Hello,

We are a start-up in field robotics. Carrot growers still weed the rows by hand, and we want a laser weeder that they can mount on their own tractors. The first machines must be with growers next season, and we expect about 20 a year. We will keep changing the optics, so whatever holds the lasers and cameras over a ridge must come off whole and weigh no more than 45 kg.

The machine works two ridges at 750 mm pitch, between wheels on a 1,500 mm track, at 1 km/h. On each ridge it treats a band 180 mm wide. Crests stand 110 to 240 mm above the wheel tracks, and the ridges wander up to 125 mm to either side of the tractor's line.

The tractors have a three-point linkage to ISO 730 category 2 (lower pins 28 mm, top pin 25.4 mm). Their PTO runs at 540 rpm, for an ISO 500 type 1 shaft (34.9 mm, six splines). They give oil at up to 210 bar and 40 l/min, through half-inch pressure and three-quarter-inch return couplings. Keep the machine under 1,200 kg, 2.5 m in width and 2.7 m in length behind the lower linkage pins. The electrical equipment should run at 400 V and take 2 kW in steady work, so that we can test it indoors from the mains.

Expect dust, mud, rain and air up to 35 °C. People walk beside the machine, so it must satisfy IEC 60825-1. Emission must stop when the machine is lifted off the ridge or opened, and the driver or a person at either side must be able to stop everything.

Our builder makes farm machinery. He cuts, folds, machines, welds and coats in-house, and has the usual suppliers of castings, forgings, gears, mouldings, springs, rubber, hydraulics, plating and electronics.

# The design

**Carried, then rolling**

The frame has two load cases. At the 1,200 kg limit it weighs 11.8 kN. Carried by the tractor, I double that for bumps and take the centre of mass 0.8 m behind the lower pins. With the shortest mast setting, 426 mm, the top link then pulls 23.5 × 0.8 / 0.426 = 44 kN. Rolling on its own wheels, I let two opposite wheels carry everything, 5.9 kN each.

**Putting light on a leaf**

At 1 km/h the ground passes at 278 mm/s. I could carry the laser itself from weed to weed. But a 1.3 kg laser that jumps 100 mm in 50 ms needs 160 m/s², or about 210 N, and shakes everything beside it. Two small galvanometer mirrors do the same with a fixed laser.

One 50 W beam could cover the band, but each stretch of ridge would get half the energy, so every ridge gets two. The second mirror turns 4° each way and swings its beam 8° each way. Over the 377 mm to the crest that is 53 mm each way, and with the beams 100 mm apart the band is 206 mm. The first mirror covers 115 mm along the row, which passes in 0.41 s. That leaves at most 41 J from the two beams for all the weeds in it.

Lasers, lenses, mirrors and camera stand on one 15 mm plate of 6061 under a sealed 5052 housing, and all but the camera are located by dowels. Two lasers take 480 W and emit 100 W. The other 380 W goes through the plate into a finned sink with two fans. I estimate the lasers at 23 K over the air.

Under each beam's window a plate with a 23 × 31 mm opening lets a stray beam reach only the soil or the shroud's sides. Shroud sides reach 18 mm below the crest. Slit rubber curtains at the ends let the crop through, with their hem 5 mm over the crest. A feeler rides on the ridge and cuts the lasers when the unit stands 8 mm too high, because from 18 mm on light would escape under the shroud's sides. A dip of 8 mm under the feeler stops them too.

**Following the ridge**

Each optical unit must rise and fall without tilting. A single 260 mm arm would tilt the beams by 26° at the top of its travel. A vertical slide would stay level, but its long guides would work in dust. I take a parallelogram: four flat links, 260 mm between pins, on greased bronze bushes. A hydraulic cylinder of 200 mm stroke moves the unit 114 mm up and 85 mm down.

The four wheels need the same motion to set the frame's height. A lighter lift for the optics would save weight but add a second family of pieces, and at 20 machines a year I prefer six lifts of the same pieces. The 40 mm bore gives 1,257 mm² × 16 MPa = 20 kN, against 5.9 kN at a wheel. Each bracket is clamped on a 100 mm square tube by four M16 bolts, so pitch and track can be reset.

The rear wheels stand 205 mm outside their lifts, because the side arms' clamps take the ends of the rear beam. That offset loads the links sideways: 5.9 kN × 205 / 248 = 4.9 kN, and 4.88 × 260 / 4 = 317 N m in each link. A 46 × 15 mm section would see 184 MPa, and 368 in a hard drop onto one rear wheel, over S355's 355. At 18 mm it sees 128 MPa, and 255 in the drop. If the whole moment reached the 20 mm pin hole, the 26 mm left beside it would see 226 and 452 MPa, so the clamped joint's share must be worked out, or the links' ends widened.

For the sideways wander, each unit could have its own slide. Both ridges wander together relative to the tractor, so one carriage on two 40 mm bars carries both. Its cylinder moves it 150 mm each way. Its piston is the stop, and acts 9 mm before bolt heads would meet the frame. It can push 20 kN, and the post that takes this sees 20 kN × 170 mm / 45,200 mm³ = 75 MPa.

**Frame**

The headstock is welded from 15 and 8 mm plate around the main beam. If each end of the beam carries half the weight, bending gives 61 MPa and torsion 28 MPa. Doubled and combined, that is about 155 MPa. Bolted end plates join the beam to a tool frame of posts and cross tubes, and two 60 × 80 × 6 mm arms run back to the rear beam. Where these leave their cheek plates, the tube alone would see 5.9 kN × 1,302 mm / 29,100 mm³ = 264 MPa. A hard drop onto one rear wheel, doubled as for bumps, would make that 528, over S355's 355. A deeper tube would meet the clamp nuts at the rear beam, so straps of 30 × 15 mm are welded along the arms' top and bottom. That gives 5.9 kN × 1,302 mm / 58,400 mm³ = 132 MPa, and 264 in the drop. Behind the straps the tube sees no more than that. Fatigue at their welds is still to be worked out.

**Electricity from a turning shaft**

A tractor's 12 V supply would have to give 167 A for 2 kW. A 4 kVA, 400 V generator on the PTO avoids that. A 1:2.78 gearbox turns 540 rpm into 1,500, and a wedge belt on two equal pulleys takes the drive down to the generator, which hangs in the middle furrow. A draw rod slides the generator 15 mm up to fit the belt and 25 mm down to tension it. A voltage and frequency relay keeps a PTO at the wrong speed off the supplies.

**Made twenty at a time**

I avoid moulds and casting patterns: twenty machines a year would hardly repay them, and they would delay the first ones. Frame plates are laser-cut S355 and tubes are sawn. Posts and fork halves are folded from S235 with generous bends. Hitch holes are drilled in line after welding, because heat moves the plates. Pins and hubs are turned, and only the optical mounts, their baseplate and the sink's face are milled. Cylinders, valves, gearbox, generator, lasers, galvanometers and switchgear are bought.

The optical units' hoses and cables, which cross the side shift, and the wheel sensor's lead hang in free loops between rubber-lined clips. No tie may shorten them.

The headstock comes first, then gearbox, valves, front wheels and end plates. The end plates must wait for the wheels, because the links' bolt heads reach 2 mm too far out to pass them. The tool frame is built apart with generator, carriage and optical units, and bolted on. The belt, rear beam, cabinet and rear wheels follow. For service, an optical unit leaves with its head when the links on one side, two link pins, the cylinder's lower pin, three plugs and the conduit's clip are off.

**Verdicts**

- Band of 180 mm: met, 206 mm, on ridges at 750 mm between wheels at 1,500 mm.
- 1 km/h: to be tested. It depends on how many weeds 41 J can kill.
- Crests at 110 to 240 mm: met, 88 to 287 mm.
- Wander of 125 mm: missed beside tall ridges. The carriage reaches 150 mm. The generator hangs in the middle, with its guard 117 mm over the furrow. If it hung 80 mm further right, its guard would be only 83 mm from the right-hand band and run over that ridge's edge. In the middle there are 375 − 103 − 103 = 169 mm from its guard to the right-hand band, but 375 − 103 − 132 = 140 mm from its terminal box to the left-hand one. At full wander that is 140 − 125 = 15 mm, and the tyres come within 750 − 107 − 375 − 103 − 125 = 40 mm of a band. No 240 mm flank is that steep. The right front wheel's speed sensor even reaches 4 mm into its band. The machine needs narrower tyres and forks, a shorter sensor and a higher generator, and then a check in the field.
- Linkage: met. Pins and spans fit category 2. With the lower pins in their lower holes I offer mast heights of 512, 610 and 662 mm. A middle hole 28 mm lower would miss the standard 610.
- PTO shaft: met, 34.9 mm with six splines.
- Oil: met. The inlet reduces it to 160 bar, and all seven cylinders moving together take about 20 of the 40 l/min. The couplings are half-inch and three-quarter-inch.
- Mass under 1,200 kg: I estimate 940 kg, while adding up the pieces gives nearer 1,060 kg. To be weighed.
- Width and length: met, 2.22 m of 2.5, and 2.37 m of 2.7 behind the pins.
- 400 V: met by the generator. 2 kW: not shown yet. Lasers and 24 V supply take 960 + 17 × 24 = 1,368 W, and the mirrors' mean draw and the supplies' losses must be shown to fit into the other 632 W. Mirror jumps draw more for milliseconds, within the generator's 4 kVA. A test from the mains needs an isolating transformer, because the insulation monitor reads earthed mains as a fault.
- Optical unit under 45 kg: estimated at 38 kg with its head. Its conduit clip is held by a nut on a stud welded to the housing, because with a nut inside, the lid would have to be opened for an exchange.
- Rain, dust, mud and 35 °C: to be tested. The lasers would stand near 58 °C, which their supplier must accept.
- IEC 60825-1: to be tested, above all at the curtains. Their hem hangs 13 mm over the crest when the feeler acts, so the light let out there must be worked out, and they may have to reach lower. So may the sides, whose 18 mm count only on crests that are level for 330 mm: the growers must tell us their width. The feeler acts at 8 mm, which leaves 18 − 8 = 10 mm of lift for emission to end, or light escapes under the shroud's sides. At 300 mm/s, say, that is 33 ms. The time must be measured at the linkage's full lifting speed, and if the contactors, and the charge left in the 48 V supplies behind them, are too slow, the lasers need a quicker cut-off.
- Stopping: met for lasers, mirrors and cylinders, with buttons at both sides and on the cabinet, and for emission with switches on lid and feeler, except that the feeler's time is unproven. Missed if someone unscrews a housing from its baseplate with the lid still on, or takes off a curtain, as no switch senses that. Baseplate joint and curtains need safety switches like the lid's, which can sense a curtain only by its aluminium strip. The safety relay's 20 inputs are all taken and each unit's safety plug has only 8 poles, so both must grow. Missed for the PTO drive, which turns until the driver stops it. His own button belongs to a cab terminal that is still to be designed. It needs a relay by which every stop button also shuts off the tractor's engine, to be worked out for each tractor. The tractor's battery must feed it through a third contact in each button, because the machine has no current of its own until the engine runs.
- First machines next season: to be tested against the suppliers' delivery dates.

One more weak spot remains. The hanging generator's lowest natural frequency is estimated at 15 Hz, between the PTO's 9 Hz and its own 25 Hz, so it passes through resonance at each start. Its cradle must be stiffened to bring it above 25 Hz, or the swing worked out and shown to be harmless.

**Not yet fit to walk beside**

The model that follows doesn't have the new switches with their larger relay and plugs, nor the cab terminal with its engine stop. Its release waits for these, for the changes and sums named above, and for proof that emission ends in time at full lifting speed.

design.py (build123d, millimetres) builds the pieces and their assembly, and ends with product, the parts list, where each made piece names the folder of its shop programs. Its other words: bodies: what moves as one, the first standing still; joins: how the copies of a body hold; joints: a tree, each at 0 in the pose drawn; stops: copies that meet at the end of a range; loops: pins that close a linkage; couples: gears, screws, belts and cables; rolls: how it runs on the floor; cables: drawn only; order: each copy with the way it comes from, and how far; show: about six seconds of the product at work; along: threaded on before the wire is fixed; yearly: how many are made in a year; spec: the ratings, loads, sizes and flows of such a product; drives: what moves each axis; tools: tool points with their payload. Part 1 of 5:

FILE: design.py
"""Tractor-mounted blue-laser weeder for two carrot ridges. x runs across the rows, y rearward from the front axle, z up from the ground."""

import math
from collections import defaultdict

from build123d import *


# Outlines are corners (u, v) or (u, v, radius); holes are (u, v, diameter); tube sections are (width, height, wall, corner radius).
CLEAR = {3: 3.4, 4: 4.5, 5: 5.5, 6: 6.6, 8: 9, 10: 11, 12: 13.5, 16: 17.5, 20: 22}  # clearance holes, ISO 273
PITCH = {3: 0.5, 4: 0.7, 5: 0.8, 6: 1, 8: 1.25, 10: 1.5, 12: 1.75, 16: 2, 20: 2.5}
GLAND_HOLE = 16.3
WELD_GAP = 0.2  # a round tube's play in the plate that it is welded through
BEAM_PLAY, WELDED_PLAY = 1, 0.5  # at each side of a beam, which is rolled to 0.8; where a plate slides on after coating, and where it is welded on

# ---- Layout
TRACK, ROW_PITCH = 1500, 750
BEAM = (100, 100, 5, 10)
BEAM_HALF = BEAM[0] / 2
BEAM_Y, BEAM_Z, BEAM_LENGTH, BEAM_END_T = 212, 790, 2110, 3
BEAM_FRONT = BEAM_Y - BEAM_HALF
REAR_BEAM_Y, REAR_BEAM_LENGTH, REAR_LIFT_X, OUTRIGGER_LENGTH = 1560, 1630, 545, 270  # outriggers bring the rear forks out to the track

# ---- Headstock: three-point hitch with the pins of ISO 730 category 2. The outer clevises have its span of 825 over their rings, the inner ones the 683 of category 2N; both take a ball 45 wide
HITCH_T, SKIN_T = 15, 8
INNER_X, SIDE_X, OUTER_X, MAST_X = 326.5, 393.5, 475, 26.5  # inner faces of the plates
NOSE_Y, HITCH_FOOT_Z, SHOULDER_X, SHOULDER_Z, SHOULDER_SLOPE = -208, 485, SIDE_X + 10, 873, 33
HITCH_Y, LOWER_PIN_Z, TOP_PIN_Z = -155, (540, 626), (1052, 1150, 1202)
LOWER_PIN_D, LOWER_HOLE, TOP_PIN_D, TOP_HOLE = 28, 29, 25.4, 26
RING_D, RING_T = 48, 4
LINCH, HITCH_LINCH = (6, 2.4, 28), (11, 3.4, 38)  # pin, wire, the ring's bore
LINCH_HOLE, LINCH_FROM_END, HITCH_LINCH_HOLE, HITCH_LINCH_FROM_END = 6.5, 9, 12, 14
SIDE_OUT, MAST_OUT = SIDE_X + HITCH_T, MAST_X + HITCH_T


def under_shoulder(x):
    return SHOULDER_Z + (SHOULDER_X - x) * math.tan(math.radians(SHOULDER_SLOPE))


SHOULDER_LENGTH = (SHOULDER_X - MAST_OUT) / math.cos(math.radians(SHOULDER_SLOPE))
WALL_Y, WALL_FOOT_Z, GUSSET_Y = 0, 655, -92
HITCH_LOWER_EDGE = [(-15, 661, 30), (-88, 525, 30), (-112, HITCH_FOOT_Z, 35)]
SIDE_PLATE = [(NOSE_Y, SHOULDER_Z), (284, SHOULDER_Z, 10), (284, 717, 20), (150, 717), *HITCH_LOWER_EDGE, (NOSE_Y, HITCH_FOOT_Z, 40)]
OUTER_PLATE = [(NOSE_Y, 710, 40), (89, SHOULDER_Z, 20), (BEAM_FRONT, SHOULDER_Z), (BEAM_FRONT, 717), *HITCH_LOWER_EDGE, (NOSE_Y, HITCH_FOOT_Z, 40)]
INNER_PLATE = [(NOSE_Y, under_shoulder(INNER_X + HITCH_T)), (WALL_Y, under_shoulder(INNER_X + HITCH_T)), (WALL_Y, WALL_FOOT_Z), (-59, 560, 30), (-94, HITCH_FOOT_Z, 35), (NOSE_Y, HITCH_FOOT_Z, 40)]
STAND_HOLES = [(-66, 728, 16), (4, 728, 16), (-66, 660, 16)]
BRIDGE_AT, BRIDGE_LENGTH, BRIDGE_SLOPE = (-130, 728), 220, 28
MAST_WEB_Y, MAST_WEB_HALF, MAST_WEB_Z, MAST_TABS, MAST_TAB = -50, 72, (1165, 1277), (1195, 1245), 22
MAST_BACK = [(MAST_WEB_Y + SKIN_T * proud, z + s * MAST_TAB / 2) for z in MAST_TABS[::-1] for proud, s in ((0, 1), (1, 1), (1, -1), (0, -1))]  # its tabs are welded in the web's slots
MAST_CHEEK = [(-210, 1265, 35), (MAST_WEB_Y, 1265), *MAST_BACK, (MAST_WEB_Y, 1135, 15), (WALL_Y, 1125), (WALL_Y, 835), (-150, 835, 10), (-150, 945, 10), (-128, 975, 10), (-210, 1025, 40)]
SHOULDER = [(0, -100), (SHOULDER_LENGTH, NOSE_Y), (SHOULDER_LENGTH, 250), (0, 10)]  # down the slope, rearward
SHOULDER_HOLES = [(u, y, 11) for u, y in ((85, -15), (115, -65), (115, -35), (130, -5))]
GUSSET = [(MAST_OUT, under_shoulder(MAST_OUT)), (INNER_X, under_shoulder(INNER_X)), (INNER_X, 885), (MAST_OUT, 1015)]
BACK_WALL = [(-SIDE_X, WALL_FOOT_Z), (-215, WALL_FOOT_Z), (-215, 835, 20), (5, 835, 20), (5, WALL_FOOT_Z), (SIDE_X, WALL_FOOT_Z), (SIDE_X, under_shoulder(SIDE_X)), (0, under_shoulder(0), 30), (-SIDE_X, under_shoulder(SIDE_X))]
RACK_T, RACK_R, RACK_TOP = 5, 8, 943
RACK = [(-205, 790, 5), (-172, 790, 5), (-168, 808), (-62, 812, 8), (-46, 858, 3), (-58, 858, 3), (-76, 832, 5), (-90, 832, 5), (-92, 856, 3), (-104, 856, 3), (-120, 832, 5), (-158, 832, 5), (-110, 925), (-110, RACK_TOP), (-148, RACK_TOP), (-148, 925), (-205, 822, 5)]
RACK_SHELF = [(SIDE_OUT + RACK_T, -110), (368, -110, 5), (368, -200, 10), (318, -208, 10), (318, -262, 4), (454, -262, 4), (454, -208, 8), (400, -208, 8), (400, -148), (SIDE_OUT + RACK_T, -148)]
RACK_SCREWS, COUPLERS, CAB_PLUG, CAB_PLUG_D = [(-189, 803), (-178, 835)], [(381, -235), (429, -235)], (342, -235), 18
HOSE_D, FERRULE_D = (20, 24), (24, 28)  # pressure, return
BOX_SIZE, BOX_AT, BOX_WALL, BOX_LID = (103, 204, 196), (-273, 782), 3, 14
BOX_SCREWS = [(x, z) for x in (-28, 28) for z in (-78, 78)]
BOX_LID_SCREWS = [(x, z) for x in (-43.5, 43.5) for z in (-90, 90)]
BOX_GLANDS, BOX_FLOOR_GLAND = [(-156, 49), (-81, 49), (-37, 49), (-153, -47)], (-10, -165)
VALVE_SIZE, VALVE_AT, VALVE_SECTIONS = (288, 100, 100), (175, 715), 8  # the inlet section, and one for each cylinder
VALVE_PITCH, COIL_H, STEM_H = VALVE_SIZE[0] / VALVE_SECTIONS, 52, 62
VALVE_STEMS = [Vector((k - (VALVE_SECTIONS - 1) / 2) * VALVE_PITCH, -70, VALVE_SIZE[2] / 2) for k in range(VALVE_SECTIONS)]
TANK_PORT = Vector(-VALVE_SIZE[0] / 2, -35, 32)
ADAPTER_FLATS, ADAPTER_LENGTH, WORK_PORT_Z = 19, 30, 14  # G1/4 hose adapters stand in two rows in the block's back
REAR_PORTS = [(VALVE_STEMS[0].X, 0)] + [(stem.X, s * WORK_PORT_Z) for stem in VALVE_STEMS[1:] for s in (-1, 1)]
WALL_WINDOWS = [(-125, 965, 110, 70, 20), (*VALVE_AT, 280, 56, 8)]  # hose ways: centre, size, radius
VALVE_SCREWS = [(x, z) for x in (-108, 108) for z in (-41, 41)]
FILTER_AT, FILTER_TOP, FILTER_LENGTH, FILTER_SCREWS = (-48, -118), 830, 200, (-18, 18)
FILTER_PORTS = [((-2, -33, -58), Vector(0, -1, 0)), ((33, -10, -28), Vector(1, 0, 0)), ((-21, -33, -22), Vector(0, -1, 0))]  # indicator, outlet, inlet
ELBOW_WAYS, ELBOW_RISE, ELBOW_REACH = [(0, -0.4, -0.92), (-0.3, 0, -0.95), (0, -0.1, -1)], 24, 72  # outlet, inlet, tank
FILTER_BRACKET_T, FILTER_BRACKET_Y, FILTER_BRACKET_TOP, FILTER_BRACKET_TIP = 3, (-148, -88), 925, -86
FILTER_BOLTS = [(y, 908) for y in (-133, -105)]

# ---- PTO, belt and generator
PTO_Z, GEAR_CENTRES, GEAR_RATIO, GEARBOX_DEPTH = 510, 75, 2.78, 66
PTO_D, PTO_ROOT, PTO_SPLINE, PTO_STUB, PTO_GROOVE = 34.9, 28.9, 8.7, 76, (38, 29.4, 6.8)  # ISO 500 type 1; the locking groove: from the tip, diameter, radius
GEARBOX_PLATE_T, GEARBOX_PLATE_W, GEARBOX_PLATE_Z, GEARBOX_SPIGOT = 12, 180, (440, 830), 80
GEARBOX_SCREWS = [(x, z) for x in (-68, 68) for z in (-35, 35)]
NECK_D, NECK_END = 76, 358  # the gearbox's output bearing lies in a neck, close to the pulley
# The generator hangs in the middle of the furrow; at full wander its terminal box is 15 clear of the left band.
GENERATOR_X, GENERATOR_FACE, GENERATOR_D, GENERATOR_LENGTH = 0, 422, 200, 320
DRIVE_SHAFT_D, KEY_W, KEY_TOP, KEYWAY_TOP = 28, 8, 17, 17.3  # DIN 6885 key 8x7
BELT_Y, BELT_CENTRES, PULLEY_D, PULLEY_T, PULLEY_HUB = 375, 340, 145.5, 25, (56, 18)  # two SPA 140 pulleys and a belt of 1120
PULLEY_LENGTH = PULLEY_T + PULLEY_HUB[1]
BELT_TOP, BELT_HEIGHT, GROOVE_DEPTH, GROOVE_ANGLE = 13, 10, 14, 38  # ISO 4183
BELT_LEAN = math.degrees(math.asin(GENERATOR_X / BELT_CENTRES))
GENERATOR_Z = PTO_Z + GEAR_CENTRES - BELT_CENTRES * math.cos(math.radians(BELT_LEAN))
BELT_SLACK, BELT_TAKE_UP = 15, 25  # the generator slides so far along the belt, up and down, on its draw rod
DRAW_LUG, DRAW_LUG_V, DRAW_ROD_Z, DRAW_ROD_LENGTH, DRAW_ROD_DEPTH = (50, 36, 10), 140, -18, 110, 15
GUARD_W, GUARD_T, GUARD_DEPTH, GUARD_GAP, HOOD_WALL_T = 206, 2, 55, 2, 5
GUARD_POSTS, HOOD_POSTS = [(-88, 85), (88, 45), (0, -114)], [(s * 88, 270) for s in (-1, 1)]
GENERATOR_PLATE_T, GENERATOR_PCD, GENERATOR_GLAND = 10, 165, (-117, 0, -70)
CRADLE_CLAMPS_X, BELT_WINDOW = (-365, 365, -155, 155), (0, BELT_Y, 172, 28, 8)  # the inner U-bolts stand beside the ribs
CRADLE = [(-400, 266, 10), (-335, 266, 10), (-310, 295, 20), (-200, 295, 20), (-175, 266, 10), (175, 266, 10), (200, 295, 20), (310, 295, 20), (335, 266, 10), (400, 266, 10), (400, 376, 10), (177, 376, 20), (140, 426, 10), (-140, 426, 10), (-177, 376, 20), (-400, 376, 10)]
CRADLE_RIB_T, CRADLE_RIB_U, CRADLE_RIB_LENGTH, CRADLE_RIB_DEPTH, WELD_LAND = 6, 109, 150, 58, 6  # at each side of the guard a rib braces the generator plate against the cradle
CRADLE_RIB = [(-10, 0), (0, 10), (0, CRADLE_RIB_DEPTH), (-40, CRADLE_RIB_DEPTH, 20), (-CRADLE_RIB_LENGTH, 12, 5), (-CRADLE_RIB_LENGTH, 0)]  # up the belt from the cradle, forward from the plate

# ---- Lift: one parallelogram serves wheels and modules; (y, z) from the centre of the beam that it is clamped on
CLAMP_SIZE, CLAMP_T = (130, 176), 15
CLAMP_BOLTS = [(x, z) for x in (-41, 41) for z in (-64, 64)]
PIVOT_Y, UPPER_PIVOT_Z, LINK_SPACING = 23, 130, 248
LINK_LENGTH, LINK_W, LINK_T, LINK_X, WHEEL_RISE = 260, 46, 18, 105, 67
ARM_T, ARM_X, CYLINDER_TOP = 10, 21, (-144, 314)
JAW = BEAM_HALF + BEAM_PLAY
CYLINDER_ARM = [(-50, JAW), (38, JAW), (46, JAW + 3), (46, 96), (72, 112, 12), (72, 185, 20), (-156, 368, 34), (-198, 312, 34), (-62, 185, 40), (-62, 88), (-50, 88)]
LOWER_CHEEK = [(-50, -JAW), (38, -JAW), (46, -JAW - 3), (46, -92), (60, -100, 8), (60, -155, 30), (-10, -155, 30), (-62, -108, 10), (-62, -88), (-50, -88)]
PIVOT_TUBE_D, PIVOT_TUBE_BORE, PIVOT_TUBE_LENGTH = 45, 34, 202
NIPPLE_X = 62  # a grease nipple feeds both bushes of each pivot
BUSH_BORE, BUSH_D, BUSH_LENGTH, BUSH_FLANGE, BUSH_PRESS = 30, 36, 25, (43, 3.5), 0.08
RUNNING_PLAY, LINK_HOLE, SPIGOT_PLAY, PIN_THREAD_DEPTH = 0.08, 20, 0.4, 24
LINK_PIN_D = BUSH_BORE - 0.15  # a bush closes by 0.06 as it is pressed in
CYLINDER_EYE, CYLINDER_BORE, CYLINDER_ROD, CYLINDER_D, CYLINDER_CLOSED, CYLINDER_STROKE = 20, 40, 25, 50, 375, 200
# Column and module head: (y, z) from the upper front link pin
ROD_PIN = (50, -305)
COLUMN, COLUMN_Y, COLUMN_Z, CHEEK_T = (80, 80, 4, 8), -74, (-391, 30), 6
CHEEK_X = COLUMN[0] / 2
CHEEK_NOSE = [(34, 30, 12), (34, -262), (76, -287, 18), (76, -325, 18)]
COLUMN_CHEEK = [(-94, 30), *CHEEK_NOSE, (-45, -391), (-94, -391)]
CLAMP_BOSS, CLAMP_BOSS_Z = (24, 34), (-99, -364)  # on the front corner: the bolts press the leg into the opposite one
LEG, LEG_LENGTH, LEG_PIN_D, LEG_PIN_HOLE, LEG_PIN_Z, LEG_STEP = (70, 70, 5, 10), 505, 16, 17.5, -242, 50  # both clamp bolts bear on the leg at each of its three holes

# ---- Wheel: (y, z) from the axle
TYRE_R, TYRE_HALF, RIM_R, RIM_HALF, TREAD_PITCHES, TREAD_DEPTH = 250, 107, 127, 84, 48, 7
AXLE = (16, TYRE_R - BEAM_Z - UPPER_PIVOT_Z - WHEEL_RISE)  # from the upper front link pin
FORK_HALF, FORK_T, FORK_R, FORK_TOP, FORK_FRONT = 132, 8, 12, 270, -150
FORK_SIDE = [(FORK_FRONT, FORK_TOP), (FORK_FRONT, 195, 30), (-24, -38, 35), (100, -38, 8), (100, 15, 8), (44, 24, 15), (-12, 235, 30), (-12, FORK_TOP)]
FORK_ARCH = [(-FORK_HALF, FORK_TOP, 20), (-FORK_HALF, 200), (-105, 205, 15), (-68, 244, 30), (68, 244, 30), (105, 205, 15), (FORK_HALF, 200), (FORK_HALF, FORK_TOP, 20)]
FORK_GUSSET = [(35, 0), (112, 0), (112, 10), (48, 64), (35, 64)]
SPEED_SENSOR_Y, SPEED_SENSOR_LENGTH, SPEED_SENSOR_GAP = 50, 70, 1
PULSE_DISC, PULSE_DISC_X, POLE_RING = (116, 4), -70, (110, 2)  # 64 poles give 4096 counts a turn, 0.4 of travel each
SPEED_SENSOR_X = PULSE_DISC_X - POLE_RING[1] - SPEED_SENSOR_GAP
BEARING_BORE, BEARING_D, BEARING_W, BEARING_RING = 25, 52, 15, 33.6  # 6205
HUB_SEAT, AXLE_SEAT = BEARING_D - 0.01, BEARING_BORE + 0.01  # M7 and k5
HUB_D, HUB_LENGTH, HUB_BORE, HUB_FLANGE, RIM_BOLT_R, RIM_BOLTS, RIM_DISC_T = 66, 200, 46, (130, 10), 50, 5, 4
AXLE_MIDDLE_D, SLEEVE_D = 30, 32

# ---- End plates and tool frame
END_X, END_HALF, END_T, RIB_T, RIB_PITCH = 969, 320, 12, 10, 81
END_FACE = BEAM_FRONT - END_T
END_BOLTS = [(145, 10), (200, 12), (240, 12), (295, 10)]  # height over the beam's centre, thread
RIB_FRONT = [(112, -END_HALF, 5), (70, -90, 150), (70, 90, 150), (112, END_HALF, 5)]
OUTER_RIB_BACK = [(175, END_HALF, 5), (282, 130, 30), (282, -130, 30), (175, -END_HALF, 5)]
SPACER_Z, SPACER_FRONT, SPACER_BACK, SPACER_TUBE = 220, (136, 196, 20), (116, 180, 12), (40, 120, 4, 8)
SPACER_TUBE_X = 1015
SPACER_BOLTS = [(x, z) for x in (-37, 37) for z in (-70, 0, 70)]
RED_POST_X, BLACK_POST_X, POST_Y, POST_W, POST_DEPTH, POST_T, POST_R, POST_TOP = 1020, 810, 330, 130, 70, 6, 8, 1128
POST_HOLES = [(38, z, 11) for z in (915, 1000)]  # in both flanges, from the post's face
CROSS_TUBE, CROSS_LENGTH, LOWER_TUBE, UPPER_TUBE = (60, 60, 4, 8), 2210, (320, 395), (430, 1075)
CROSS_HALF = CROSS_TUBE[0] / 2
FOOT_T, FOOT_X, FOOT_Y, FOOT_CLAMPS, U_BOLT_HALF = 10, (-96, 75), (266, 410), (-80, 10), 36
FOOT_Z = LOWER_TUBE[1] + CROSS_HALF
POST_FOOT_Z = FOOT_Z + FOOT_T
SEAT_T, SEAT_H, TUBE_CLAMP = 12, 102, (100, 106, 10)
SEAT_BOLTS = [(x, z) for x in (-35, 35) for z in (-37, 37)]

# ---- Side shift
SHIFT, BAR_D, BAR_Y, BAR_CHEEK_T, BAR_CAP = 150, 40, 520, 15, (58, 6)
BAR_Z = (LOWER_TUBE[1], UPPER_TUBE[1])
BAR_CHEEK_X = BLACK_POST_X - POST_W / 2 - BAR_CHEEK_T
BAR_CHEEK = [(345, 480, 10), (470, 440, 20), (470, 350, 30), (572, 350, 40), (572, 650), (650, 735, 10), (650, 845, 10), (572, 930), (572, 1120, 40), (475, 1120, 30), (475, 1015, 10), (345, 1015, 10)]
BAR_CHEEK_WINDOW = (480, 850, 90, 220, 30)
SIDE_ARM, BAR_PLAY = (60, 80, 6, 12), 0.8
ARM_STRAP, ARM_STRAP_Y = (30, 800, 15), 500  # width, length, thickness; along the top and bottom of each side arm
STOP_Y, STOP_BOX, STOP_SCREWS = 700, (68, 54), (-42, 42)  # a stop button on each side arm
GUIDE_D, GUIDE_HOLE, GUIDE_LENGTH, GUIDE_FLANGE, CARRIAGE_T, TOOLBAR_LENGTH = 62, 64, 80, (90, 12), 12, 1120  # each bearing finds its place on the bar before its bolts are tightened
GUIDE_BOLTS = [(u, v) for u in (-34, 34) for v in (-34, 34)]
GUIDE_X = 552  # the plates' outer faces; the piston is the stop, 9 before the bolts' heads would meet a cheek
CARRIAGE_PLATE = [(470, 345, 15), (570, 345, 15), (612, 500, 50), (612, 860, 50), (570, 1125, 15), (470, 1125, 15), (470, 900), (444, 860, 20), (444, 720, 20), (470, 680), (470, 607, 5), (557, 607, 30), (557, 533, 30), (470, 533, 5)]
SHIFT_Z, SHIFT_BORE, SHIFT_ROD, SHIFT_D, ROD_POST, ROD_POST_X, ROD_POST_LENGTH = 570, 50, 30, 60, (100, 80, 5, 10), -20, 210
ROD_SLEEVE = (33, 21, 110)  # it takes the nut's force through the hollow post
SHIFT_SCREWS = [(u, v) for u in (-32, 32) for v in (-32, 32)]

# ---- Laser module, from the middle of the baseplate's underside
BASE_W, BASE_L, BASE_T, BASE_R = 330, 430, 15, 4
HOUSING_X, HOUSING_Y, HOUSING_T, HOUSING_H, HOUSING_R, RIM_T, RIM_W, LID_T = 143, 193, 3, 270, 12, 8, 20, 3
GASKET_T, GASKET_FITTED, HOUSING_FOOT_T = 3, 2.5, 6
LID_FOAM_T, LID_SPACER_D, LID_SPACER_BORE = 4, 8, 5.3  # spacers in the lid's foam gasket set its squeeze and the lid switch's gap
HOUSING_FOOT_Z = BASE_T + GASKET_FITTED
FOOT_SCREWS = [(x, y) for x in (-155, 155) for y in (-205, -105, 0, 105, 205)] + [(x, y) for s in (-1, 1) for x, y in ((s * 98, -205), (s * 52, 205))]
HEAD_Y, HEAD_T, HEAD_W, HEAD_Z, MODULE_DROP = -60, 10, 170, (-385, 30), 420
HEAD_CHEEK = [(HEAD_Y, 30), *CHEEK_NOSE, (HEAD_Y, -365)]
HEAD_BOLTS = [(x, z) for x in (-68, 68) for z in (60, 225)]
LID_SCREWS = [(x, y) for x in (-131, 131) for y in (-181, -60, 60, 181)] + [(0, -181), (0, 181)]
# The beams focus 327 under the baseplate, on the ridge's crest. The shroud's sides reach below that; its ends, and the curtains on them, pass over the crop.
SHROUD_T, SHROUD_BACK, SHROUD_SIDE_Z, SHROUD_END_Z, SHROUD_FLANGE = 2, 32, -345, -267, 30
SHROUD_SCREWS_Y, END_SCREWS_X, BACK_SCREWS = (-165, -70, 15), (-130, 0, 130), [(14, z) for z in (-30, -135, -240)]
SKIRT_W, SKIRT_Z, SKIRT_HEM, SKIRT_T, SKIRT_SLIT, SKIRT_FINGER, STRIP_H, STRIP_T = 326, -255, -322, 2, 2, 40, 24, 2
FEELER_AT, FEELER, FEELER_TAIL, FEELER_HOLE, FEELER_PLAY, FEELER_HANG, FEELER_SWING = (50, 76, -233), (150, 30, 3), 30, 8.2, 0.25, 55, 42  # the ridge lifts it by 22 degrees at focus
FEELER_BRACKET = [(SHROUD_BACK, -190), (100, -190, 10), (142, -235, 10), (142, -276, 10), (105, -276, 10), (60, -240, 10), (SHROUD_BACK, -240)]
FEELER_BRACKET_T, FEELER_SCREWS, FEELER_SWITCH = 4, [(15, z) for z in (-202, -228)], (55, 34)  # the switch: from the pivot, degrees; it opens 8 over focus
MODULE_GLANDS, MODULE_SOCKETS, SOCKET_Z = [(80, 62), (110, 62)], {"Power": 32, "Data": 0, "Safety": -32}, 235
MODULE_VENT = (-100, 180)  # the sealed housing breathes through a membrane as it warms and cools
PLUG_OFF, PLUG_LENGTH, SOCKET_TAIL, SOCKET_H = 26, 34, 15, 7
BEAM_HEIGHT, MIRROR_GAP, MIRROR_SWING, SCANNER_Y, LENS_Y = 35, 30, 20, -50, -10
LASER_X, LASER_Y, LASER_SIZE, LASER_FLANGE = (-80, 20), 114, (78.5, 127.5, 68.6), (96, 8)
LASER_SCREWS, LASER_DOWELS_X = [(x, y) for x in (-44, 44) for y in (-50, 50)], (-44, 44)
LASER_SOCKETS = {"supply": (15, 35), "control": (-15, 10)}
# The sink sheds both lasers' 380 W at 0.05 K/W; with paste on both faces of the baseplate they stand 23 K over the air.
SINK_W, SINK_L, SINK_H, SINK_BASE, SINK_Y, SINK_COVER_T = 164, 300, 83, 14, 116, 2
FINS = [(8 * k, 1.5) for k in range(-8, 9)] + [(-76.5, 11), (76.5, 11)]  # place, thickness; the thick ones take screws
SINK_SCREWS, SINK_COVER_SCREWS = [(x, y) for x in (-105, -55, 20, 110) for y in (-45, 45)], [(x, y) for x in (-125, 0, 125) for y in (-76.5, 76.5)]
FAN_SIZE, FAN_T, FAN_SCREW, FAN_GUARD_T = 80, 38, 35.75, 5
INNER_FAN, INNER_FAN_AT = (60, 15, 25), (92, 124)  # size, thickness, screws
BLOCK_X, BLOCK_Y, BLOCK_WALL_Y, BLOCK_Z, GALVO_D, SLIT = (-26, 56), (-36, 18), -18, (16, 36), 22, 1.5  # from the first mirror
BLOCK_MID_Y = (BLOCK_Y[0] + BLOCK_WALL_Y) / 2
BLOCK_STEP_X, BLOCK_STEP_Z, STEP_THREAD_DEPTH = 24, 15, 11.5  # the step leaves a thin jaw over the second motor, which its screw draws shut
BLOCK_SCREWS_X, BLOCK_DOWELS_X, DOWEL_HOLE, GALVO_CLAMP = (-18, 49), (-8, 6), 4.1, 18.5
GALVO_PLAY, GALVO_PEG, LEAD_IN = 0.04, 18, 0.5  # a motor's flange sets its depth, and the peg under it its angle
LENS_D, LENS_POST, LENS_SCREWS_X, LENS_DOWELS_X = 30, (44, 56, 12), (-15, 15), (-6, 6)
WINDOW_D, WINDOW_T, WINDOW_SEAT, APERTURE, WINDOW_RING, WINDOW_SCREW_R, WINDOW_O_RING = 50, 3, (50.6, 4.6), 40, (74, 2), 31, (44, 2)
FIELD_STOP = (0, -2.5, 23, 31, 2)  # whatever the mirrors do, what passes it lands on the soil or the shroud's metal sides
CAMERA_Y, CAMERA_Z, CAMERA_SIZE, CAMERA_BRACKET_T = -140, 65, (29, 29, 42), 3
CAMERA_SCREWS, CAMERA_FOOT_SCREWS = [(x, CAMERA_Z + 18) for x in (-10, 10)], [(-10, -176), (10, -176)]
WINDOWS = [(x + MIRROR_GAP, SCANNER_Y) for x in LASER_X] + [(0, CAMERA_Y)]
LIGHT_X, LIGHT_Y, LIGHT_SIZE, LIGHT_SCREWS_Y = 112, -80, (22, 150, 12), (-67, 67)
LIGHT_LEADS = [(-108, -40), (108, -40)]
HEIGHT_SENSOR = (-81, -122)  # beside the row, 95 behind the front curtain
DECK_Z, DECK_T = 135, 5
DECK = [(-128, -170, 8), (128, -170, 8), (128, 160, 8), (56, 160, 8), (56, 90, 8), (-128, 90, 8)]
DECK_POSTS = [(x, y) for x in (-120, 120) for y in (-161, 8)]
DECK_WINDOW = (0, -40, 222, 26, 8)
DECK_UNITS = {"Computer": ((100, 92, 48), [(-50, -108)]), "Mirror amplifier": ((62, 70, 30), [(-72, 44), (4, 44)]), "Converter": ((62, 70, 40), [(78, 44)])}
DECK_SOCKETS = {  # across, and at which end
    "Computer": {"data": (-40, 1), "left": (-20, 1), "right": (0, 1), "camera": (20, 1), "supply": (40, 1), "link": (40, -1)},
    "Mirror amplifier": {"supply": (0, 1), "first": (-12, -1), "command": (6, -1), "second": (24, -1)},
    "Converter": {"supply": (15, 1), "left": (-20, 1), "right": (-5, 1)},
}
UNIT_EAR = 5
BOARD_SIZE, BOARD_T, BOARD_AT, BOARD_POST = (90, 80), 1.6, (62, -108), 8
BOARD_HOLES = [(x, y) for x in (-40, 40) for y in (-35, 35)]
BOARD_PLUGS = {"supply": (22, 32), "computer": (7, 32), "inner fan": (-5, 32), "fans": (-17, 32), "lights": (-29, 32), "left": (-32, -32), "right": (-13, -32), "height": (6, -32), "link": (22, -32)}  # pin 1
LID_SWITCH = (-60, 181)

# ---- Clips: what crosses the side shift or the sensor's lift hangs in a free loop between two of them
CLIP_BORE, CLIP_T, CLIP_REACH, CLIP_BAND = 24.4, 3, 24, 15
LEAD_CLIP_BORE, LEAD_CLIP_T, LEAD_CLIP_REACH, LEAD_CLIP_BAND = 4.4, 2, 11, 9
WELD_STUD_FLANGE, WELD_STUD_THREAD = (5.5, 1), 9
CLIP_STUD_FLANGE, CLIP_STUD_THREAD = (7.5, 1), 11  # M6, for the conduit clip on a module's rear wall
CLIP_OFF, LEAD_CLIP_OFF = CLIP_BORE / 2 + CLIP_T, LEAD_CLIP_BORE / 2 + LEAD_CLIP_T
MODULE_CLIP, BEAM_CLIP_X, BEAM_CLIP_Y = (0, 120), ROW_PITCH / 2 - CLIP_REACH, 30  # a module's conduit: on its rear wall, and under the rear beam in line with the row
HOSE_LOOP_Y, HOSE_ARM_X, HOSE_ARM_LENGTH, HOSE_ARM_H, HOSE_PLATE_T = 385, 215, 135, 40, 5  # a module's hoses: on an arm of the main beam, and on a bracket of the carriage
HOSE_CLIP_X, HOSE_BRACKET_Z = 420, 975
HOSE_BRACKET = [(405, 398, 6), (435, 398, 10), (GUIDE_X - CARRIAGE_T, 480), (GUIDE_X - CARRIAGE_T, 530), (405, 425, 10)]
COLUMN_CLIP, COLUMN_CLIP_LEAN, POST_CLIP_Z = (-45, -300), 25, 650  # the wheel sensor's lead: under the right front leg's pin, and on the black post behind it

# ---- Power cabinet, from the middle of its back
CABINET_W, CABINET_D, CABINET_H, CABINET_T, CABINET_Z = 500, 190, 400, 2, 670
FRAME_T, FRAME_W = 6, 24
COVER_STUDS, COVER_STUD_LENGTH = [(-119, 188), (119, 188)], 30  # the cover hangs on them while its screws are out
COVER_SCREWS = [(119 * u, 94 * v) for u in range(-2, 3) for v in range(-2, 3) if 2 in (abs(u), abs(v)) and (119 * u, 94 * v) not in COVER_STUDS]
FOAM_T, FOAM_FITTED, EAVES, GUTTER_H = 5, 3.5, 38, 16
STRAP_W, STRAP_T, STRAP_Z, ISOLATOR = 50, 8, (500, 830), (30, 20)
ISOLATORS = [(x, z) for x in (-215, 215) for z in (-140, 30)]
RAIL_LENGTH, RAIL_Z, RAIL_SCREWS_X = 446, (115, -55), (-178, 178)
EARTH_STUD, COVER_STUD, STRAP_STUD_Z = (100, -168), (100, -150), -100  # on bare metal
PANEL_HOLE, PANEL_Z, PANEL_X = 22.5, 130, (-120, 0, 120)
VENT_D, VENT_SIZE, VENT_T, VENT_SCREW, VENT_Z, CABINET_FAN_T = 112, 126, 10, 52.5, {-1: -100, 1: 100}, 25  # in at the left, out at the right
CABINET_GLAND_Y, DRAIN_X, SUPPLY_GLAND_X, SIDE_GLANDS_X = 150, 0, 56, {"Stop": 92, "Power": 128, "Data": 164, "Safety": 200}
CABINET_GLANDS_X = [s * x for s in (-1, 1) for x in (SUPPLY_GLAND_X, *SIDE_GLANDS_X.values())]
SWITCHGEAR = {
    "Breaker": (54, 75, 90),
    "Voltage relay": (22, 100, 90),
    "Insulation monitor": (45, 100, 90),
    "Mains contactor": (45, 95, 80),
    "Contactor": (45, 95, 80),
    "Valve contactor": (45, 95, 80),
    "Safety relay": (45, 110, 100),
    "Network switch": (30, 80, 100),
    "Laser supply": (110, 125, 125),
    "Control supply": (63, 115, 125),
    "Fuse block": (36, 70, 80),
    "Terminal block": (30, 70, 80),
    "Earth terminal": (12, 70, 80),
    "End clamp": (8, 36, 48),
}
RAIL_ROWS = [  # where each starts, and what stands on it side by side; the low fuse blocks between the supplies leave air
    (-220, ["End clamp", "Breaker", "Voltage relay", "Insulation monitor", "Mains contactor", "Contactor", "Contactor", "Valve contactor", "Safety relay", "Network switch", "Fuse block", "Earth terminal", "End clamp"]),
    (-193, ["End clamp", "Laser supply", "Fuse block", "Control supply", "Fuse block", "Laser supply", "Terminal block", "Earth terminal", "End clamp"]),
]


# ---------------------------------------------------------------- Sketches and features


def shape(corners, holes=(), windows=()):
    """A flat outline with its round holes and its windows (u, v, width, height, radius)."""
    with BuildSketch() as sketch:
        with BuildLine():
            Polyline(*[corner[:2] for corner in corners], close=True)
        make_face()
        for u, v, *radius in corners:
            if radius:
                fillet(sketch.vertices().sort_by_distance((u, v, 0))[0], radius[0])
        for u, v, d in holes:
            with Locations((u, v)):
                Circle(d / 2, mode=Mode.SUBTRACT)
        for u, v, width, height, radius in windows:
            with Locations((u, v)):
                RectangleRounded(width, height, radius, mode=Mode.SUBTRACT)
    return sketch.sketch


def between(u0, u1, v0, v1, *radius):
    return [(u0, v0, *radius), (u1, v0, *radius), (u1, v1, *radius), (u0, v1, *radius)]


def centred(width, height, *radius):
    return between(-width / 2, width / 2, -height / 2, height / 2, *radius)


def spaced(radius, count, start=0):
    turns = [math.radians(start + 360 * k / count) for k in range(count)]
    return [(radius * math.cos(turn), radius * math.sin(turn)) for turn in turns]


def sized(points, d, at=(0, 0)):
    return [(at[0] + u, at[1] + v, d) for u, v in points]


def hollow(section):
    width, height, wall, radius = section
    return shape(centred(width, height, radius), windows=[(0, 0, width - 2 * wall, height - 2 * wall, radius - wall)])


def beam_way(y, z, play=BEAM_PLAY):
    return (y, z, BEAM[0] + 2 * play, BEAM[1] + 2 * play, BEAM[3] - play)


def beam_seat(y, z):
    """A plate that is welded round a beam rests on its top."""
    return beam_way(y, z - WELDED_PLAY, WELDED_PLAY)


def folded(path, t, r):
    """The section of a sheet t thick that lies to the left of path, with bends of inside radius r."""
    points = [Vector(*p) for p in path]
    ways = [(b - a).normalized() for a, b in zip(points, points[1:])]
    right, left = [], []
    for point, before, after in zip(points, ways[:1] + ways, ways + ways[-1:]):
        turn = before.cross(after).Z
        inner = point + Vector(0, 0, t).cross(before + after) / (1 + before.dot(after))
        radii = [(), ()] if abs(turn) < 1e-6 else [(r + t,), (r,)] if turn > 0 else [(r,), (r + t,)]
        right.append((point.X, point.Y, *radii[0]))
        left.append((inner.X, inner.Y, *radii[1]))
    return shape(right + left[::-1])


def turned(profile):
    """Revolves corners (radius, z) about z."""
    revolve(Plane.XZ * shape(profile), Axis.Z)


def rod(start, way, d, length, mode=Mode.ADD):
    with Locations(Plane(start, z_dir=way)):
        Cylinder(d / 2, length, align=(Align.CENTER, Align.CENTER, Align.MIN), mode=mode)


def drill(start, way, d, depth):
    rod(start, way, d, depth, Mode.SUBTRACT)


def tap(start, way, d, depth):
    """A blind thread, with its core hole three pitches deeper."""
    core = (d - PITCH[d]) / 2
    bottom = depth + 3 * PITCH[d]
    profile = [(0, 0), (d / 2, 0), (d / 2, depth), (core, depth), (core, bottom), (0, bottom + core * math.tan(math.radians(31)))]
    plane = Plane(start, z_dir=way)
    revolve(plane.location * (Plane.XZ * shape(profile)), Axis(start, way), mode=Mode.SUBTRACT)


def dowel_hole(start, way, depth):
    """Blind, with the drill's point."""
    r = DOWEL_HOLE / 2
    revolve(Plane(start, z_dir=way).location * (Plane.XZ * shape([(0, 0), (r, 0), (r, depth), (0, depth + 0.6 * r)])), Axis(start, way), mode=Mode.SUBTRACT)


def lead_in(start, way, d):
    """The chamfer at a bore's mouth."""
    with Locations(Plane(start, z_dir=way)):
        Cone(d / 2 + LEAD_IN, d / 2, LEAD_IN, align=(Align.CENTER, Align.CENTER, Align.MIN), mode=Mode.SUBTRACT)


def sockets(points, z):
    # A unit's sockets are drawn with their keyed plugs in them
    for x, y in points:
        extrude(Plane.XY.offset(z) * shape([(x - 5, y - 4), (x + 3, y - 4), (x + 5, y - 2), (x + 5, y + 4), (x - 5, y + 4)]), SOCKET_H)


def block(x0, x1, y0, y1, z0, z1, mode=Mode.ADD):
    with Locations((x0, y0, z0)):
        Box(x1 - x0, y1 - y0, z1 - z0, align=Align.MIN, mode=mode)


def hexagon(flats, z0, z1):
    """A hexagon with its corners turned off at 30 degrees."""
    r, drop = flats / 2, flats * 0.062
    with BuildPart() as part:
        with BuildSketch(Plane.XY.offset(z0)):
            RegularPolygon(r, 6, major_radius=False)
        extrude(amount=z1 - z0)
        revolve(Plane.XZ * shape([(0, z0), (r - 0.01, z0), (r * 1.2, z0 + drop), (r * 1.2, z1 - drop), (r - 0.01, z1), (0, z1)]), Axis.Z, mode=Mode.INTERSECT)
    return part.part


def sleeve(bore, d, length, edge=0.5):
    """The profile of a ring with all four edges broken."""
    a, b = bore / 2, d / 2
    return [(a + edge, 0), (b - edge, 0), (b, edge), (b, length - edge), (b - edge, length), (a + edge, length), (a, length - edge), (a, edge)]


def headed(d, length, head_d, head_h, lead):
    """The profile of a pin whose head stands on z = 0."""
    r, head = d / 2, head_d / 2
    return [(0, -length), (r - lead, -length), (r, lead - length), (r, 0), (head, 0), (head, head_h - 1), (head - 1, head_h), (0, head_h)]


X, Y, Z = Vector(1, 0, 0), Vector(0, 1, 0), Vector(0, 0, 1)
SIDES = (-1, 1)


# ---------------------------------------------------------------- Headstock

LOWER_HOLES = [(HITCH_Y, z, LOWER_HOLE) for z in LOWER_PIN_Z]
LOWER_PIN_SEAT, TOP_PIN_SEAT = OUTER_X + HITCH_T + RING_T, MAST_OUT + RING_T
LOWER_PIN_LENGTH, TOP_PIN_LENGTH, LEG_PIN_LENGTH = 194, 114, 106


def make_main_beam():
    with BuildPart() as part:
        extrude(hollow(BEAM), BEAM_LENGTH / 2, both=True)
    return part.part


def make_beam_end():
    with BuildPart() as part:
        extrude(shape(centred(BEAM[0] - BEAM[2], BEAM[1] - BEAM[2], BEAM[3] - BEAM[2] / 2), [(0, -38, 6)]), BEAM_END_T)  # the hole vents and drains the beam
    return part.part


def make_side_plate():
    with BuildPart() as part:
        extrude(shape(SIDE_PLATE, LOWER_HOLES, [beam_seat(BEAM_Y, BEAM_Z)]), HITCH_T)
        for y, z in RACK_SCREWS:
            drill((y, z, 0), Z, 6, HITCH_T)
    return part.part


def make_outer_hitch_plate():
    with BuildPart() as part:
        extrude(shape(OUTER_PLATE, LOWER_HOLES + STAND_HOLES), HITCH_T)
    return part.part


def make_inner_hitch_plate():
    with BuildPart() as part:
        extrude(shape(INNER_PLATE, LOWER_HOLES), HITCH_T)
    return part.part


def make_hitch_bridge():
    with BuildPart() as part:
        extrude(shape(between(0, OUTER_X - SIDE_OUT, 0, BRIDGE_LENGTH)), SKIN_T)
    return part.part


def make_shoulder():
    with BuildPart() as part:
        extrude(shape(SHOULDER, SHOULDER_HOLES), SKIN_T)
    return part.part


def make_shoulder_gusset():
    with BuildPart() as part:
        extrude(shape(GUSSET), SKIN_T)
    return part.part


def make_back_wall():
    with BuildPart() as part:
        extrude(shape(BACK_WALL, sized(VALVE_SCREWS, CLEAR[8], VALVE_AT), WALL_WINDOWS), SKIN_T)
        for x, z, d in sized(BOX_SCREWS, 5, BOX_AT):
            drill((x, z, 0), Z, d, SKIN_T)
    return part.part


def make_mast_cheek():
    with BuildPart() as part:
        extrude(shape(MAST_CHEEK, [(HITCH_Y, z, TOP_HOLE) for z in TOP_PIN_Z] + sized(FILTER_BOLTS, CLEAR[6])), HITCH_T)
    return part.part


def make_mast_web():
    with BuildPart() as part:
        slots = [(s * (MAST_X + HITCH_T / 2), z, HITCH_T + 1.5, MAST_TAB + 1.5, 1) for s in SIDES for z in MAST_TABS]
        extrude(shape(between(-MAST_WEB_HALF, MAST_WEB_HALF, *MAST_WEB_Z, 12), windows=slots), SKIN_T)
    return part.part


def make_lower_ring():
    with BuildPart() as part:
        Cylinder(RING_D / 2, RING_T, align=(Align.CENTER, Align.CENTER, Align.MIN))
        Hole(LOWER_HOLE / 2)
    return part.part


def make_top_ring():
    with BuildPart() as part:
        Cylinder(RING_D / 2, RING_T, align=(Align.CENTER, Align.CENTER, Align.MIN))
        Hole(TOP_HOLE / 2)
    return part.part


def make_lower_pin():
    with BuildPart() as part:
        turned(headed(LOWER_PIN_D, LOWER_PIN_LENGTH, 32, 26, 2))
        drill((-LOWER_PIN_D, 0, HITCH_LINCH_FROM_END - LOWER_PIN_LENGTH), X, HITCH_LINCH_HOLE, 2 * LOWER_PIN_D)
    return part.part


def make_top_pin():
    with BuildPart() as part:
        turned(headed(TOP_PIN_D, TOP_PIN_LENGTH, 32, 8, 2))
        drill((-TOP_PIN_D, 0, HITCH_LINCH_FROM_END - TOP_PIN_LENGTH), X, HITCH_LINCH_HOLE, 2 * TOP_PIN_D)
    return part.part


def make_gearbox_plate():
    half = GEARBOX_PLATE_W / 2
    with BuildPart() as part:
        holes = sized(GEARBOX_SCREWS, CLEAR[12], (0, PTO_Z)) + [(0, PTO_Z + GEAR_CENTRES, GEARBOX_SPIGOT + 0.4)]
        extrude(shape(between(-half, half, *GEARBOX_PLATE_Z, 20), holes), GEARBOX_PLATE_T)
    return part.part


def make_hose_rack():
    with BuildPart() as part:
        extrude(Plane.YZ.offset(SIDE_OUT) * shape(RACK, sized(RACK_SCREWS, CLEAR[6])), RACK_T)
        seats = [(x, y, d + 1) for (x, y), d in zip([*COUPLERS, CAB_PLUG], (*FERRULE_D, CAB_PLUG_D))]
        slots = [(x, y - 20, d + 1, 40, 1) for (x, y), d in zip([*COUPLERS, CAB_PLUG], (*HOSE_D, 10))]  # a coupler is lifted, and its hose passes out
        extrude(Plane.XY.offset(RACK_TOP) * shape(RACK_SHELF, seats, slots), -RACK_T)
        corner = part.edges().filter_by(Axis.Y)
        fillet(corner.sort_by_distance((SIDE_OUT, -130, RACK_TOP - RACK_T - 1))[0], RACK_R)
        fillet(part.edges().filter_by(Axis.Y).sort_by_distance((SIDE_OUT + RACK_T, -130, RACK_TOP))[0], RACK_R + RACK_T)
    return part.part


def make_filter_bracket():
    t, (y0, y1) = FILTER_BRACKET_T, FILTER_BRACKET_Y
    with BuildPart() as part:
        section = folded([(FILTER_BRACKET_TIP, FILTER_TOP - t), (t - MAST_X, FILTER_TOP - t), (t - MAST_X, FILTER_BRACKET_TOP)], t, t)
        extrude(Plane.XZ.offset(-y1) * section, y1 - y0)
        for y, z in FILTER_BOLTS:
            drill((-MAST_X, y, z), X, CLEAR[6], t)
        for y in FILTER_SCREWS:
            drill((FILTER_AT[0] - 12, FILTER_AT[1] + y, FILTER_TOP), -Z, CLEAR[6], t)
    return part.part


# ---------------------------------------------------------------- End plates and tool frame

END_HOLES = [(x, s * z, thread) for x in (-41, 41) for s in SIDES for z, thread in END_BOLTS]
SPACER_LENGTH = POST_Y - BEAM_FRONT - SPACER_FRONT[2] - SPACER_BACK[2]
SIDE_ARM_LENGTH = REAR_BEAM_Y - BEAM_HALF - CLAMP_T - POST_Y - POST_DEPTH
BAR_LENGTH = 2 * (BAR_CHEEK_X + BAR_CHEEK_T)
SIDE_ARM_X = BAR_LENGTH / 2 + SIDE_ARM[0] / 2


def make_end_web():
    with BuildPart() as part:
        holes = [(x, z, CLEAR[thread]) for x, z, thread in END_HOLES] + sized(CLAMP_BOLTS, CLEAR[16])
        extrude(shape(between(-RIB_PITCH - RIB_T / 2, RIB_PITCH - RIB_T / 2, -END_HALF, END_HALF), holes), END_T)
    return part.part


def make_end_rib():
    with BuildPart() as part:
        extrude(shape([*RIB_FRONT, (END_FACE, END_HALF), (END_FACE, -END_HALF)]), RIB_T)
    return part.part


def make_outer_rib():
    with BuildPart() as part:
        extrude(shape(RIB_FRONT + OUTER_RIB_BACK, windows=[beam_way(BEAM_Y, 0)]), RIB_T)
    return part.part


def make_spacer_front():
    width, height, t = SPACER_FRONT
    with BuildPart() as part:
        extrude(shape(centred(width, height, 10), [(x, z - SPACER_Z, thread) for x, z, thread in END_HOLES if z > 0]), t)
    return part.part


def make_spacer_tube():
    with BuildPart() as part:
        extrude(hollow(SPACER_TUBE), SPACER_LENGTH)
    return part.part


def make_spacer_back():
    width, height, t = SPACER_BACK
    with BuildPart() as part:
        extrude(shape(centred(width, height, 10), sized(SPACER_BOLTS, CLEAR[12]) + [(0, 0, 16)]), t)
    return part.part

def make_post():
    half = POST_W / 2
    with BuildPart() as part:
        extrude(folded([(-half, POST_DEPTH), (-half, 0), (half, 0), (half, POST_DEPTH)], POST_T, POST_R), POST_TOP - POST_FOOT_Z)
        for s in SIDES:
            for x, z in SPACER_BOLTS:
                drill((x, 0, BEAM_Z + s * SPACER_Z + z - POST_FOOT_Z), Y, CLEAR[12], POST_T)
        for y, z, d in POST_HOLES:
            drill((-half, y, z - POST_FOOT_Z), X, d, POST_W)
    return part.part


def make_post_foot():
    with BuildPart() as part:
        holes = [(x, LOWER_TUBE[0] + s * U_BOLT_HALF, CLEAR[10]) for x in FOOT_CLAMPS for s in SIDES]
        extrude(shape(between(*FOOT_X, *FOOT_Y, 10), holes), FOOT_T)
    return part.part


def make_post_seat():
    with BuildPart() as part:
        driver_ways = [(x + math.copysign(20, x), BEAM_Z + SPACER_Z + z - UPPER_TUBE[1], 70, 30, 14) for x, z in SPACER_BOLTS if z > 0]
        extrude(shape(centred(POST_W - 2 * POST_T, SEAT_H), sized(SEAT_BOLTS, 10), driver_ways), SEAT_T)
    return part.part


def make_tube_clamp():
    width, height, t = TUBE_CLAMP
    with BuildPart() as part:
        extrude(shape(centred(width, height, 10), sized(SEAT_BOLTS, CLEAR[10])), t)
    return part.part


def make_cross_tube():
    with BuildPart() as part:
        extrude(hollow(CROSS_TUBE), CROSS_LENGTH / 2, both=True)
    return part.part


def make_bar_cheek():
    with BuildPart() as part:
        holes = [(BAR_Y, z, BAR_D + BAR_PLAY) for z in BAR_Z] + sized(SHIFT_SCREWS, CLEAR[12], (BAR_Y, SHIFT_Z))
        extrude(shape(BAR_CHEEK, holes, [BAR_CHEEK_WINDOW]), BAR_CHEEK_T)
    return part.part


def make_side_arm():
    with BuildPart() as part:
        extrude(hollow(SIDE_ARM), SIDE_ARM_LENGTH)
        for u in STOP_SCREWS:
            drill((SIDE_ARM[0] / 2, 0, STOP_Y + u - POST_Y - POST_DEPTH), -X, 5, SIDE_ARM[2])
    return part.part


def make_arm_strap():
    width, length, t = ARM_STRAP
    with BuildPart() as part:
        extrude(shape(between(-width / 2, width / 2, 0, length)), t)
    return part.part


def make_rear_beam():
    with BuildPart() as part:
        extrude(hollow(BEAM), REAR_BEAM_LENGTH / 2, both=True)
        for s in SIDES:
            drill((BEAM_CLIP_Y, -BEAM_HALF, s * BEAM_CLIP_X), Y, 6, BEAM[2])
    return part.part


def make_guide_bar():
    with BuildPart() as part:
        Cylinder(BAR_D / 2, BAR_LENGTH)
        for s in SIDES:
            tap((0, 0, s * BAR_LENGTH / 2), -s * Z, 12, PIN_THREAD_DEPTH)
    return part.part


def make_bar_cap():
    with BuildPart() as part:
        Cylinder(BAR_CAP[0] / 2, BAR_CAP[1], align=(Align.CENTER, Align.CENTER, Align.MIN))
        Hole(CLEAR[12] / 2)
    return part.part


def make_toolbar():
    with BuildPart() as part:
        extrude(hollow(BEAM), TOOLBAR_LENGTH / 2, both=True)
    return part.part


def make_carriage_plate():
    with BuildPart() as part:
        holes = [hole for z in BAR_Z for hole in [(BAR_Y, z, GUIDE_HOLE), *sized(GUIDE_BOLTS, 8, (BAR_Y, z))]]
        extrude(shape(CARRIAGE_PLATE, holes, [beam_seat(BAR_Y, BEAM_Z)]), CARRIAGE_T)
    return part.part


def make_hose_arm():
    root, half = BEAM_Y + BEAM_HALF, HOSE_ARM_H / 2
    outline = [(root, -half), (root + HOSE_ARM_LENGTH, -half, 10), (root + HOSE_ARM_LENGTH, half, 10), (root, half)]
    with BuildPart() as part:
        extrude(shape(outline, [(HOSE_LOOP_Y - CLIP_REACH, 0, CLEAR[6])]), HOSE_PLATE_T)
    return part.part


def make_hose_bracket():
    with BuildPart() as part:
        extrude(shape(HOSE_BRACKET, [(HOSE_CLIP_X, HOSE_LOOP_Y + CLIP_REACH, CLEAR[6])]), HOSE_PLATE_T)
    return part.part


def make_rod_post():
    with BuildPart() as part:
        extrude(hollow(ROD_POST), ROD_POST_LENGTH)
        drill((-ROD_POST[0], 0, SHIFT_Z - (BEAM_Z - BEAM_HALF - ROD_POST_LENGTH)), X, ROD_SLEEVE[0] + WELD_GAP, 2 * ROD_POST[0])
    return part.part


def make_rod_sleeve():
    d, bore, length = ROD_SLEEVE
    with BuildPart() as part:
        Cylinder(d / 2, length)
        Hole(bore / 2)
    return part.part


# ---------------------------------------------------------------- Lift

PIVOT_HOLE = PIVOT_TUBE_D + WELD_GAP
HEAD_HOLES = [(0, 0, PIVOT_HOLE), (0, -LINK_SPACING, PIVOT_HOLE), (*ROD_PIN, CYLINDER_EYE)]


def make_clamp_plate():
    with BuildPart() as part:
        extrude(shape(centred(*CLAMP_SIZE, 10), sized(CLAMP_BOLTS, CLEAR[16])), CLAMP_T)
    return part.part


def make_cylinder_arm():
    with BuildPart() as part:
        extrude(shape(CYLINDER_ARM, [(PIVOT_Y, UPPER_PIVOT_Z, PIVOT_HOLE), (*CYLINDER_TOP, CYLINDER_EYE)]), ARM_T)
    return part.part


def make_lower_cheek():
    with BuildPart() as part:
        extrude(shape(LOWER_CHEEK, [(PIVOT_Y, UPPER_PIVOT_Z - LINK_SPACING, PIVOT_HOLE)]), ARM_T)
    return part.part


def pivot_tube_section():
    r, seat = PIVOT_TUBE_D / 2, BUSH_D / 2
    half = [(PIVOT_TUBE_BORE / 2, BUSH_LENGTH + 2), (seat, BUSH_LENGTH + 2), (seat, 0.7), (seat + 0.7, 0), (r - 1, 0), (r, 1)]
    return half + [(a, PIVOT_TUBE_LENGTH - z) for a, z in half[::-1]]


def make_pivot_tube():
    with BuildPart() as part:
        turned(pivot_tube_section())
        drill((0, 0, PIVOT_TUBE_LENGTH / 2 + NIPPLE_X), Y, 6, PIVOT_TUBE_D)
    return part.part


def make_pivot_bush():
    bore, seat, flange, t = BUSH_BORE / 2, (BUSH_D + BUSH_PRESS) / 2, BUSH_FLANGE[0] / 2, BUSH_FLANGE[1]
    with BuildPart() as part:
        turned([(bore, -BUSH_LENGTH), (seat - 0.7, -BUSH_LENGTH), (seat, 2 - BUSH_LENGTH), (seat, 0), (flange, 0), (flange, t), (bore + 0.7, t), (bore, t - 0.7)])
    return part.part


def make_link():
    with BuildPart() as part:
        with BuildSketch():
            SlotCenterToCenter(LINK_LENGTH, LINK_W)
            with GridLocations(LINK_LENGTH, 1, 2, 1):
                Circle(LINK_HOLE / 2, mode=Mode.SUBTRACT)
        extrude(amount=LINK_T)
    return part.part


def make_link_pin():
    r, spigot, end = LINK_PIN_D / 2, (LINK_HOLE - SPIGOT_PLAY) / 2, LINK_X + LINK_T - 0.5
    half = [(r, LINK_X - 0.5), (r - 0.5, LINK_X), (spigot, LINK_X), (spigot, end - 1), (spigot - 1, end), (0, end)]
    with BuildPart() as part:
        turned(half + [(a, -z) for a, z in half[::-1]])
        for s in SIDES:
            tap((0, 0, s * end), -s * Z, 12, PIN_THREAD_DEPTH)
    return part.part


def cylinder_pin(grip):
    with BuildPart() as part:
        turned(headed(CYLINDER_EYE - RUNNING_PLAY, grip - 0.5, 28, 6, 1))
        tap((0, 0, 0.5 - grip), Z, 12, PIN_THREAD_DEPTH)
    return part.part


def make_barrel_pin():
    return cylinder_pin(2 * (ARM_X + ARM_T))


def make_rod_pin():
    return cylinder_pin(2 * (CHEEK_X + CHEEK_T))


# ---------------------------------------------------------------- Wheel leg

LEG_FOOT_Z = AXLE[1] + FORK_TOP
HUB_SHOULDER = HUB_LENGTH / 2 - BEARING_W
FORK_INSIDE = FORK_HALF - FORK_T
CORNER = Vector(-1, -1, 0).normalized()
LEG_CORNER = (LEG[0] / 2 - LEG[3]) * math.sqrt(2) + LEG[3]
BOSS_FOOT = LEG_CORNER + 0.5


def make_column():
    with BuildPart() as part:
        extrude(Plane.XY.offset(COLUMN_Z[0]) * hollow(COLUMN), COLUMN_Z[1] - COLUMN_Z[0])
        drill((-CHEEK_X, 0, LEG_PIN_Z), X, LEG_PIN_HOLE, COLUMN[0])
        for z in CLAMP_BOSS_Z:
            drill((0, 0, z), CORNER, CLAMP_BOSS[0], COLUMN[0])
    return part.part


def make_column_cheek():
    with BuildPart() as part:
        extrude(shape(COLUMN_CHEEK, HEAD_HOLES + [(COLUMN_Y, LEG_PIN_Z, LEG_PIN_HOLE)]), CHEEK_T)
    return part.part


def make_clamp_boss():
    r, length = (CLAMP_BOSS[0] - WELD_GAP) / 2, CLAMP_BOSS[1]
    with BuildPart() as part:
        turned([(8, 0), (r, 0), (r, length - 1), (r - 1, length), (8, length)])
    return part.part


def make_leg():
    with BuildPart() as part:
        extrude(hollow(LEG), LEG_LENGTH)
        for k in range(3):
            drill((-LEG[0], 0, LEG_PIN_Z - LEG_FOOT_Z + k * LEG_STEP), X, LEG_PIN_HOLE, 2 * LEG[0])
    return part.part


def make_outrigger():
    with BuildPart() as part:
        extrude(hollow(LEG), OUTRIGGER_LENGTH)
    return part.part


def make_leg_pin():
    with BuildPart() as part:
        turned(headed(LEG_PIN_D, LEG_PIN_LENGTH, 24, 8, 1.5))
        drill((-LEG_PIN_D, 0, LINCH_FROM_END - LEG_PIN_LENGTH), X, LINCH_HOLE, 2 * LEG_PIN_D)
    return part.part


def fork_half(s):
    # The halves are butt-welded under the leg, as the brake's ram doesn't fit into a fork folded in one
    with BuildPart() as part:
        path = [(s * FORK_HALF, -60), (s * FORK_HALF, FORK_TOP), (0, FORK_TOP)]
        extrude(Plane.XZ * folded(path[::s], FORK_T, FORK_R), 200, both=True)
        extrude(Plane.YZ * shape(FORK_SIDE, [(0, 0, CLEAR[12])]), FORK_HALF, both=True, mode=Mode.INTERSECT)
        if s < 0:
            drill((-FORK_HALF, SPEED_SENSOR_Y, 0), X, 12, FORK_T)
        else:
            drill((18, COLUMN_Y - AXLE[0], FORK_TOP), -Z, 10, FORK_T)  # drains the leg
    return part.part


def make_left_fork_half():
    return fork_half(-1)


def make_right_fork_half():
    return fork_half(1)
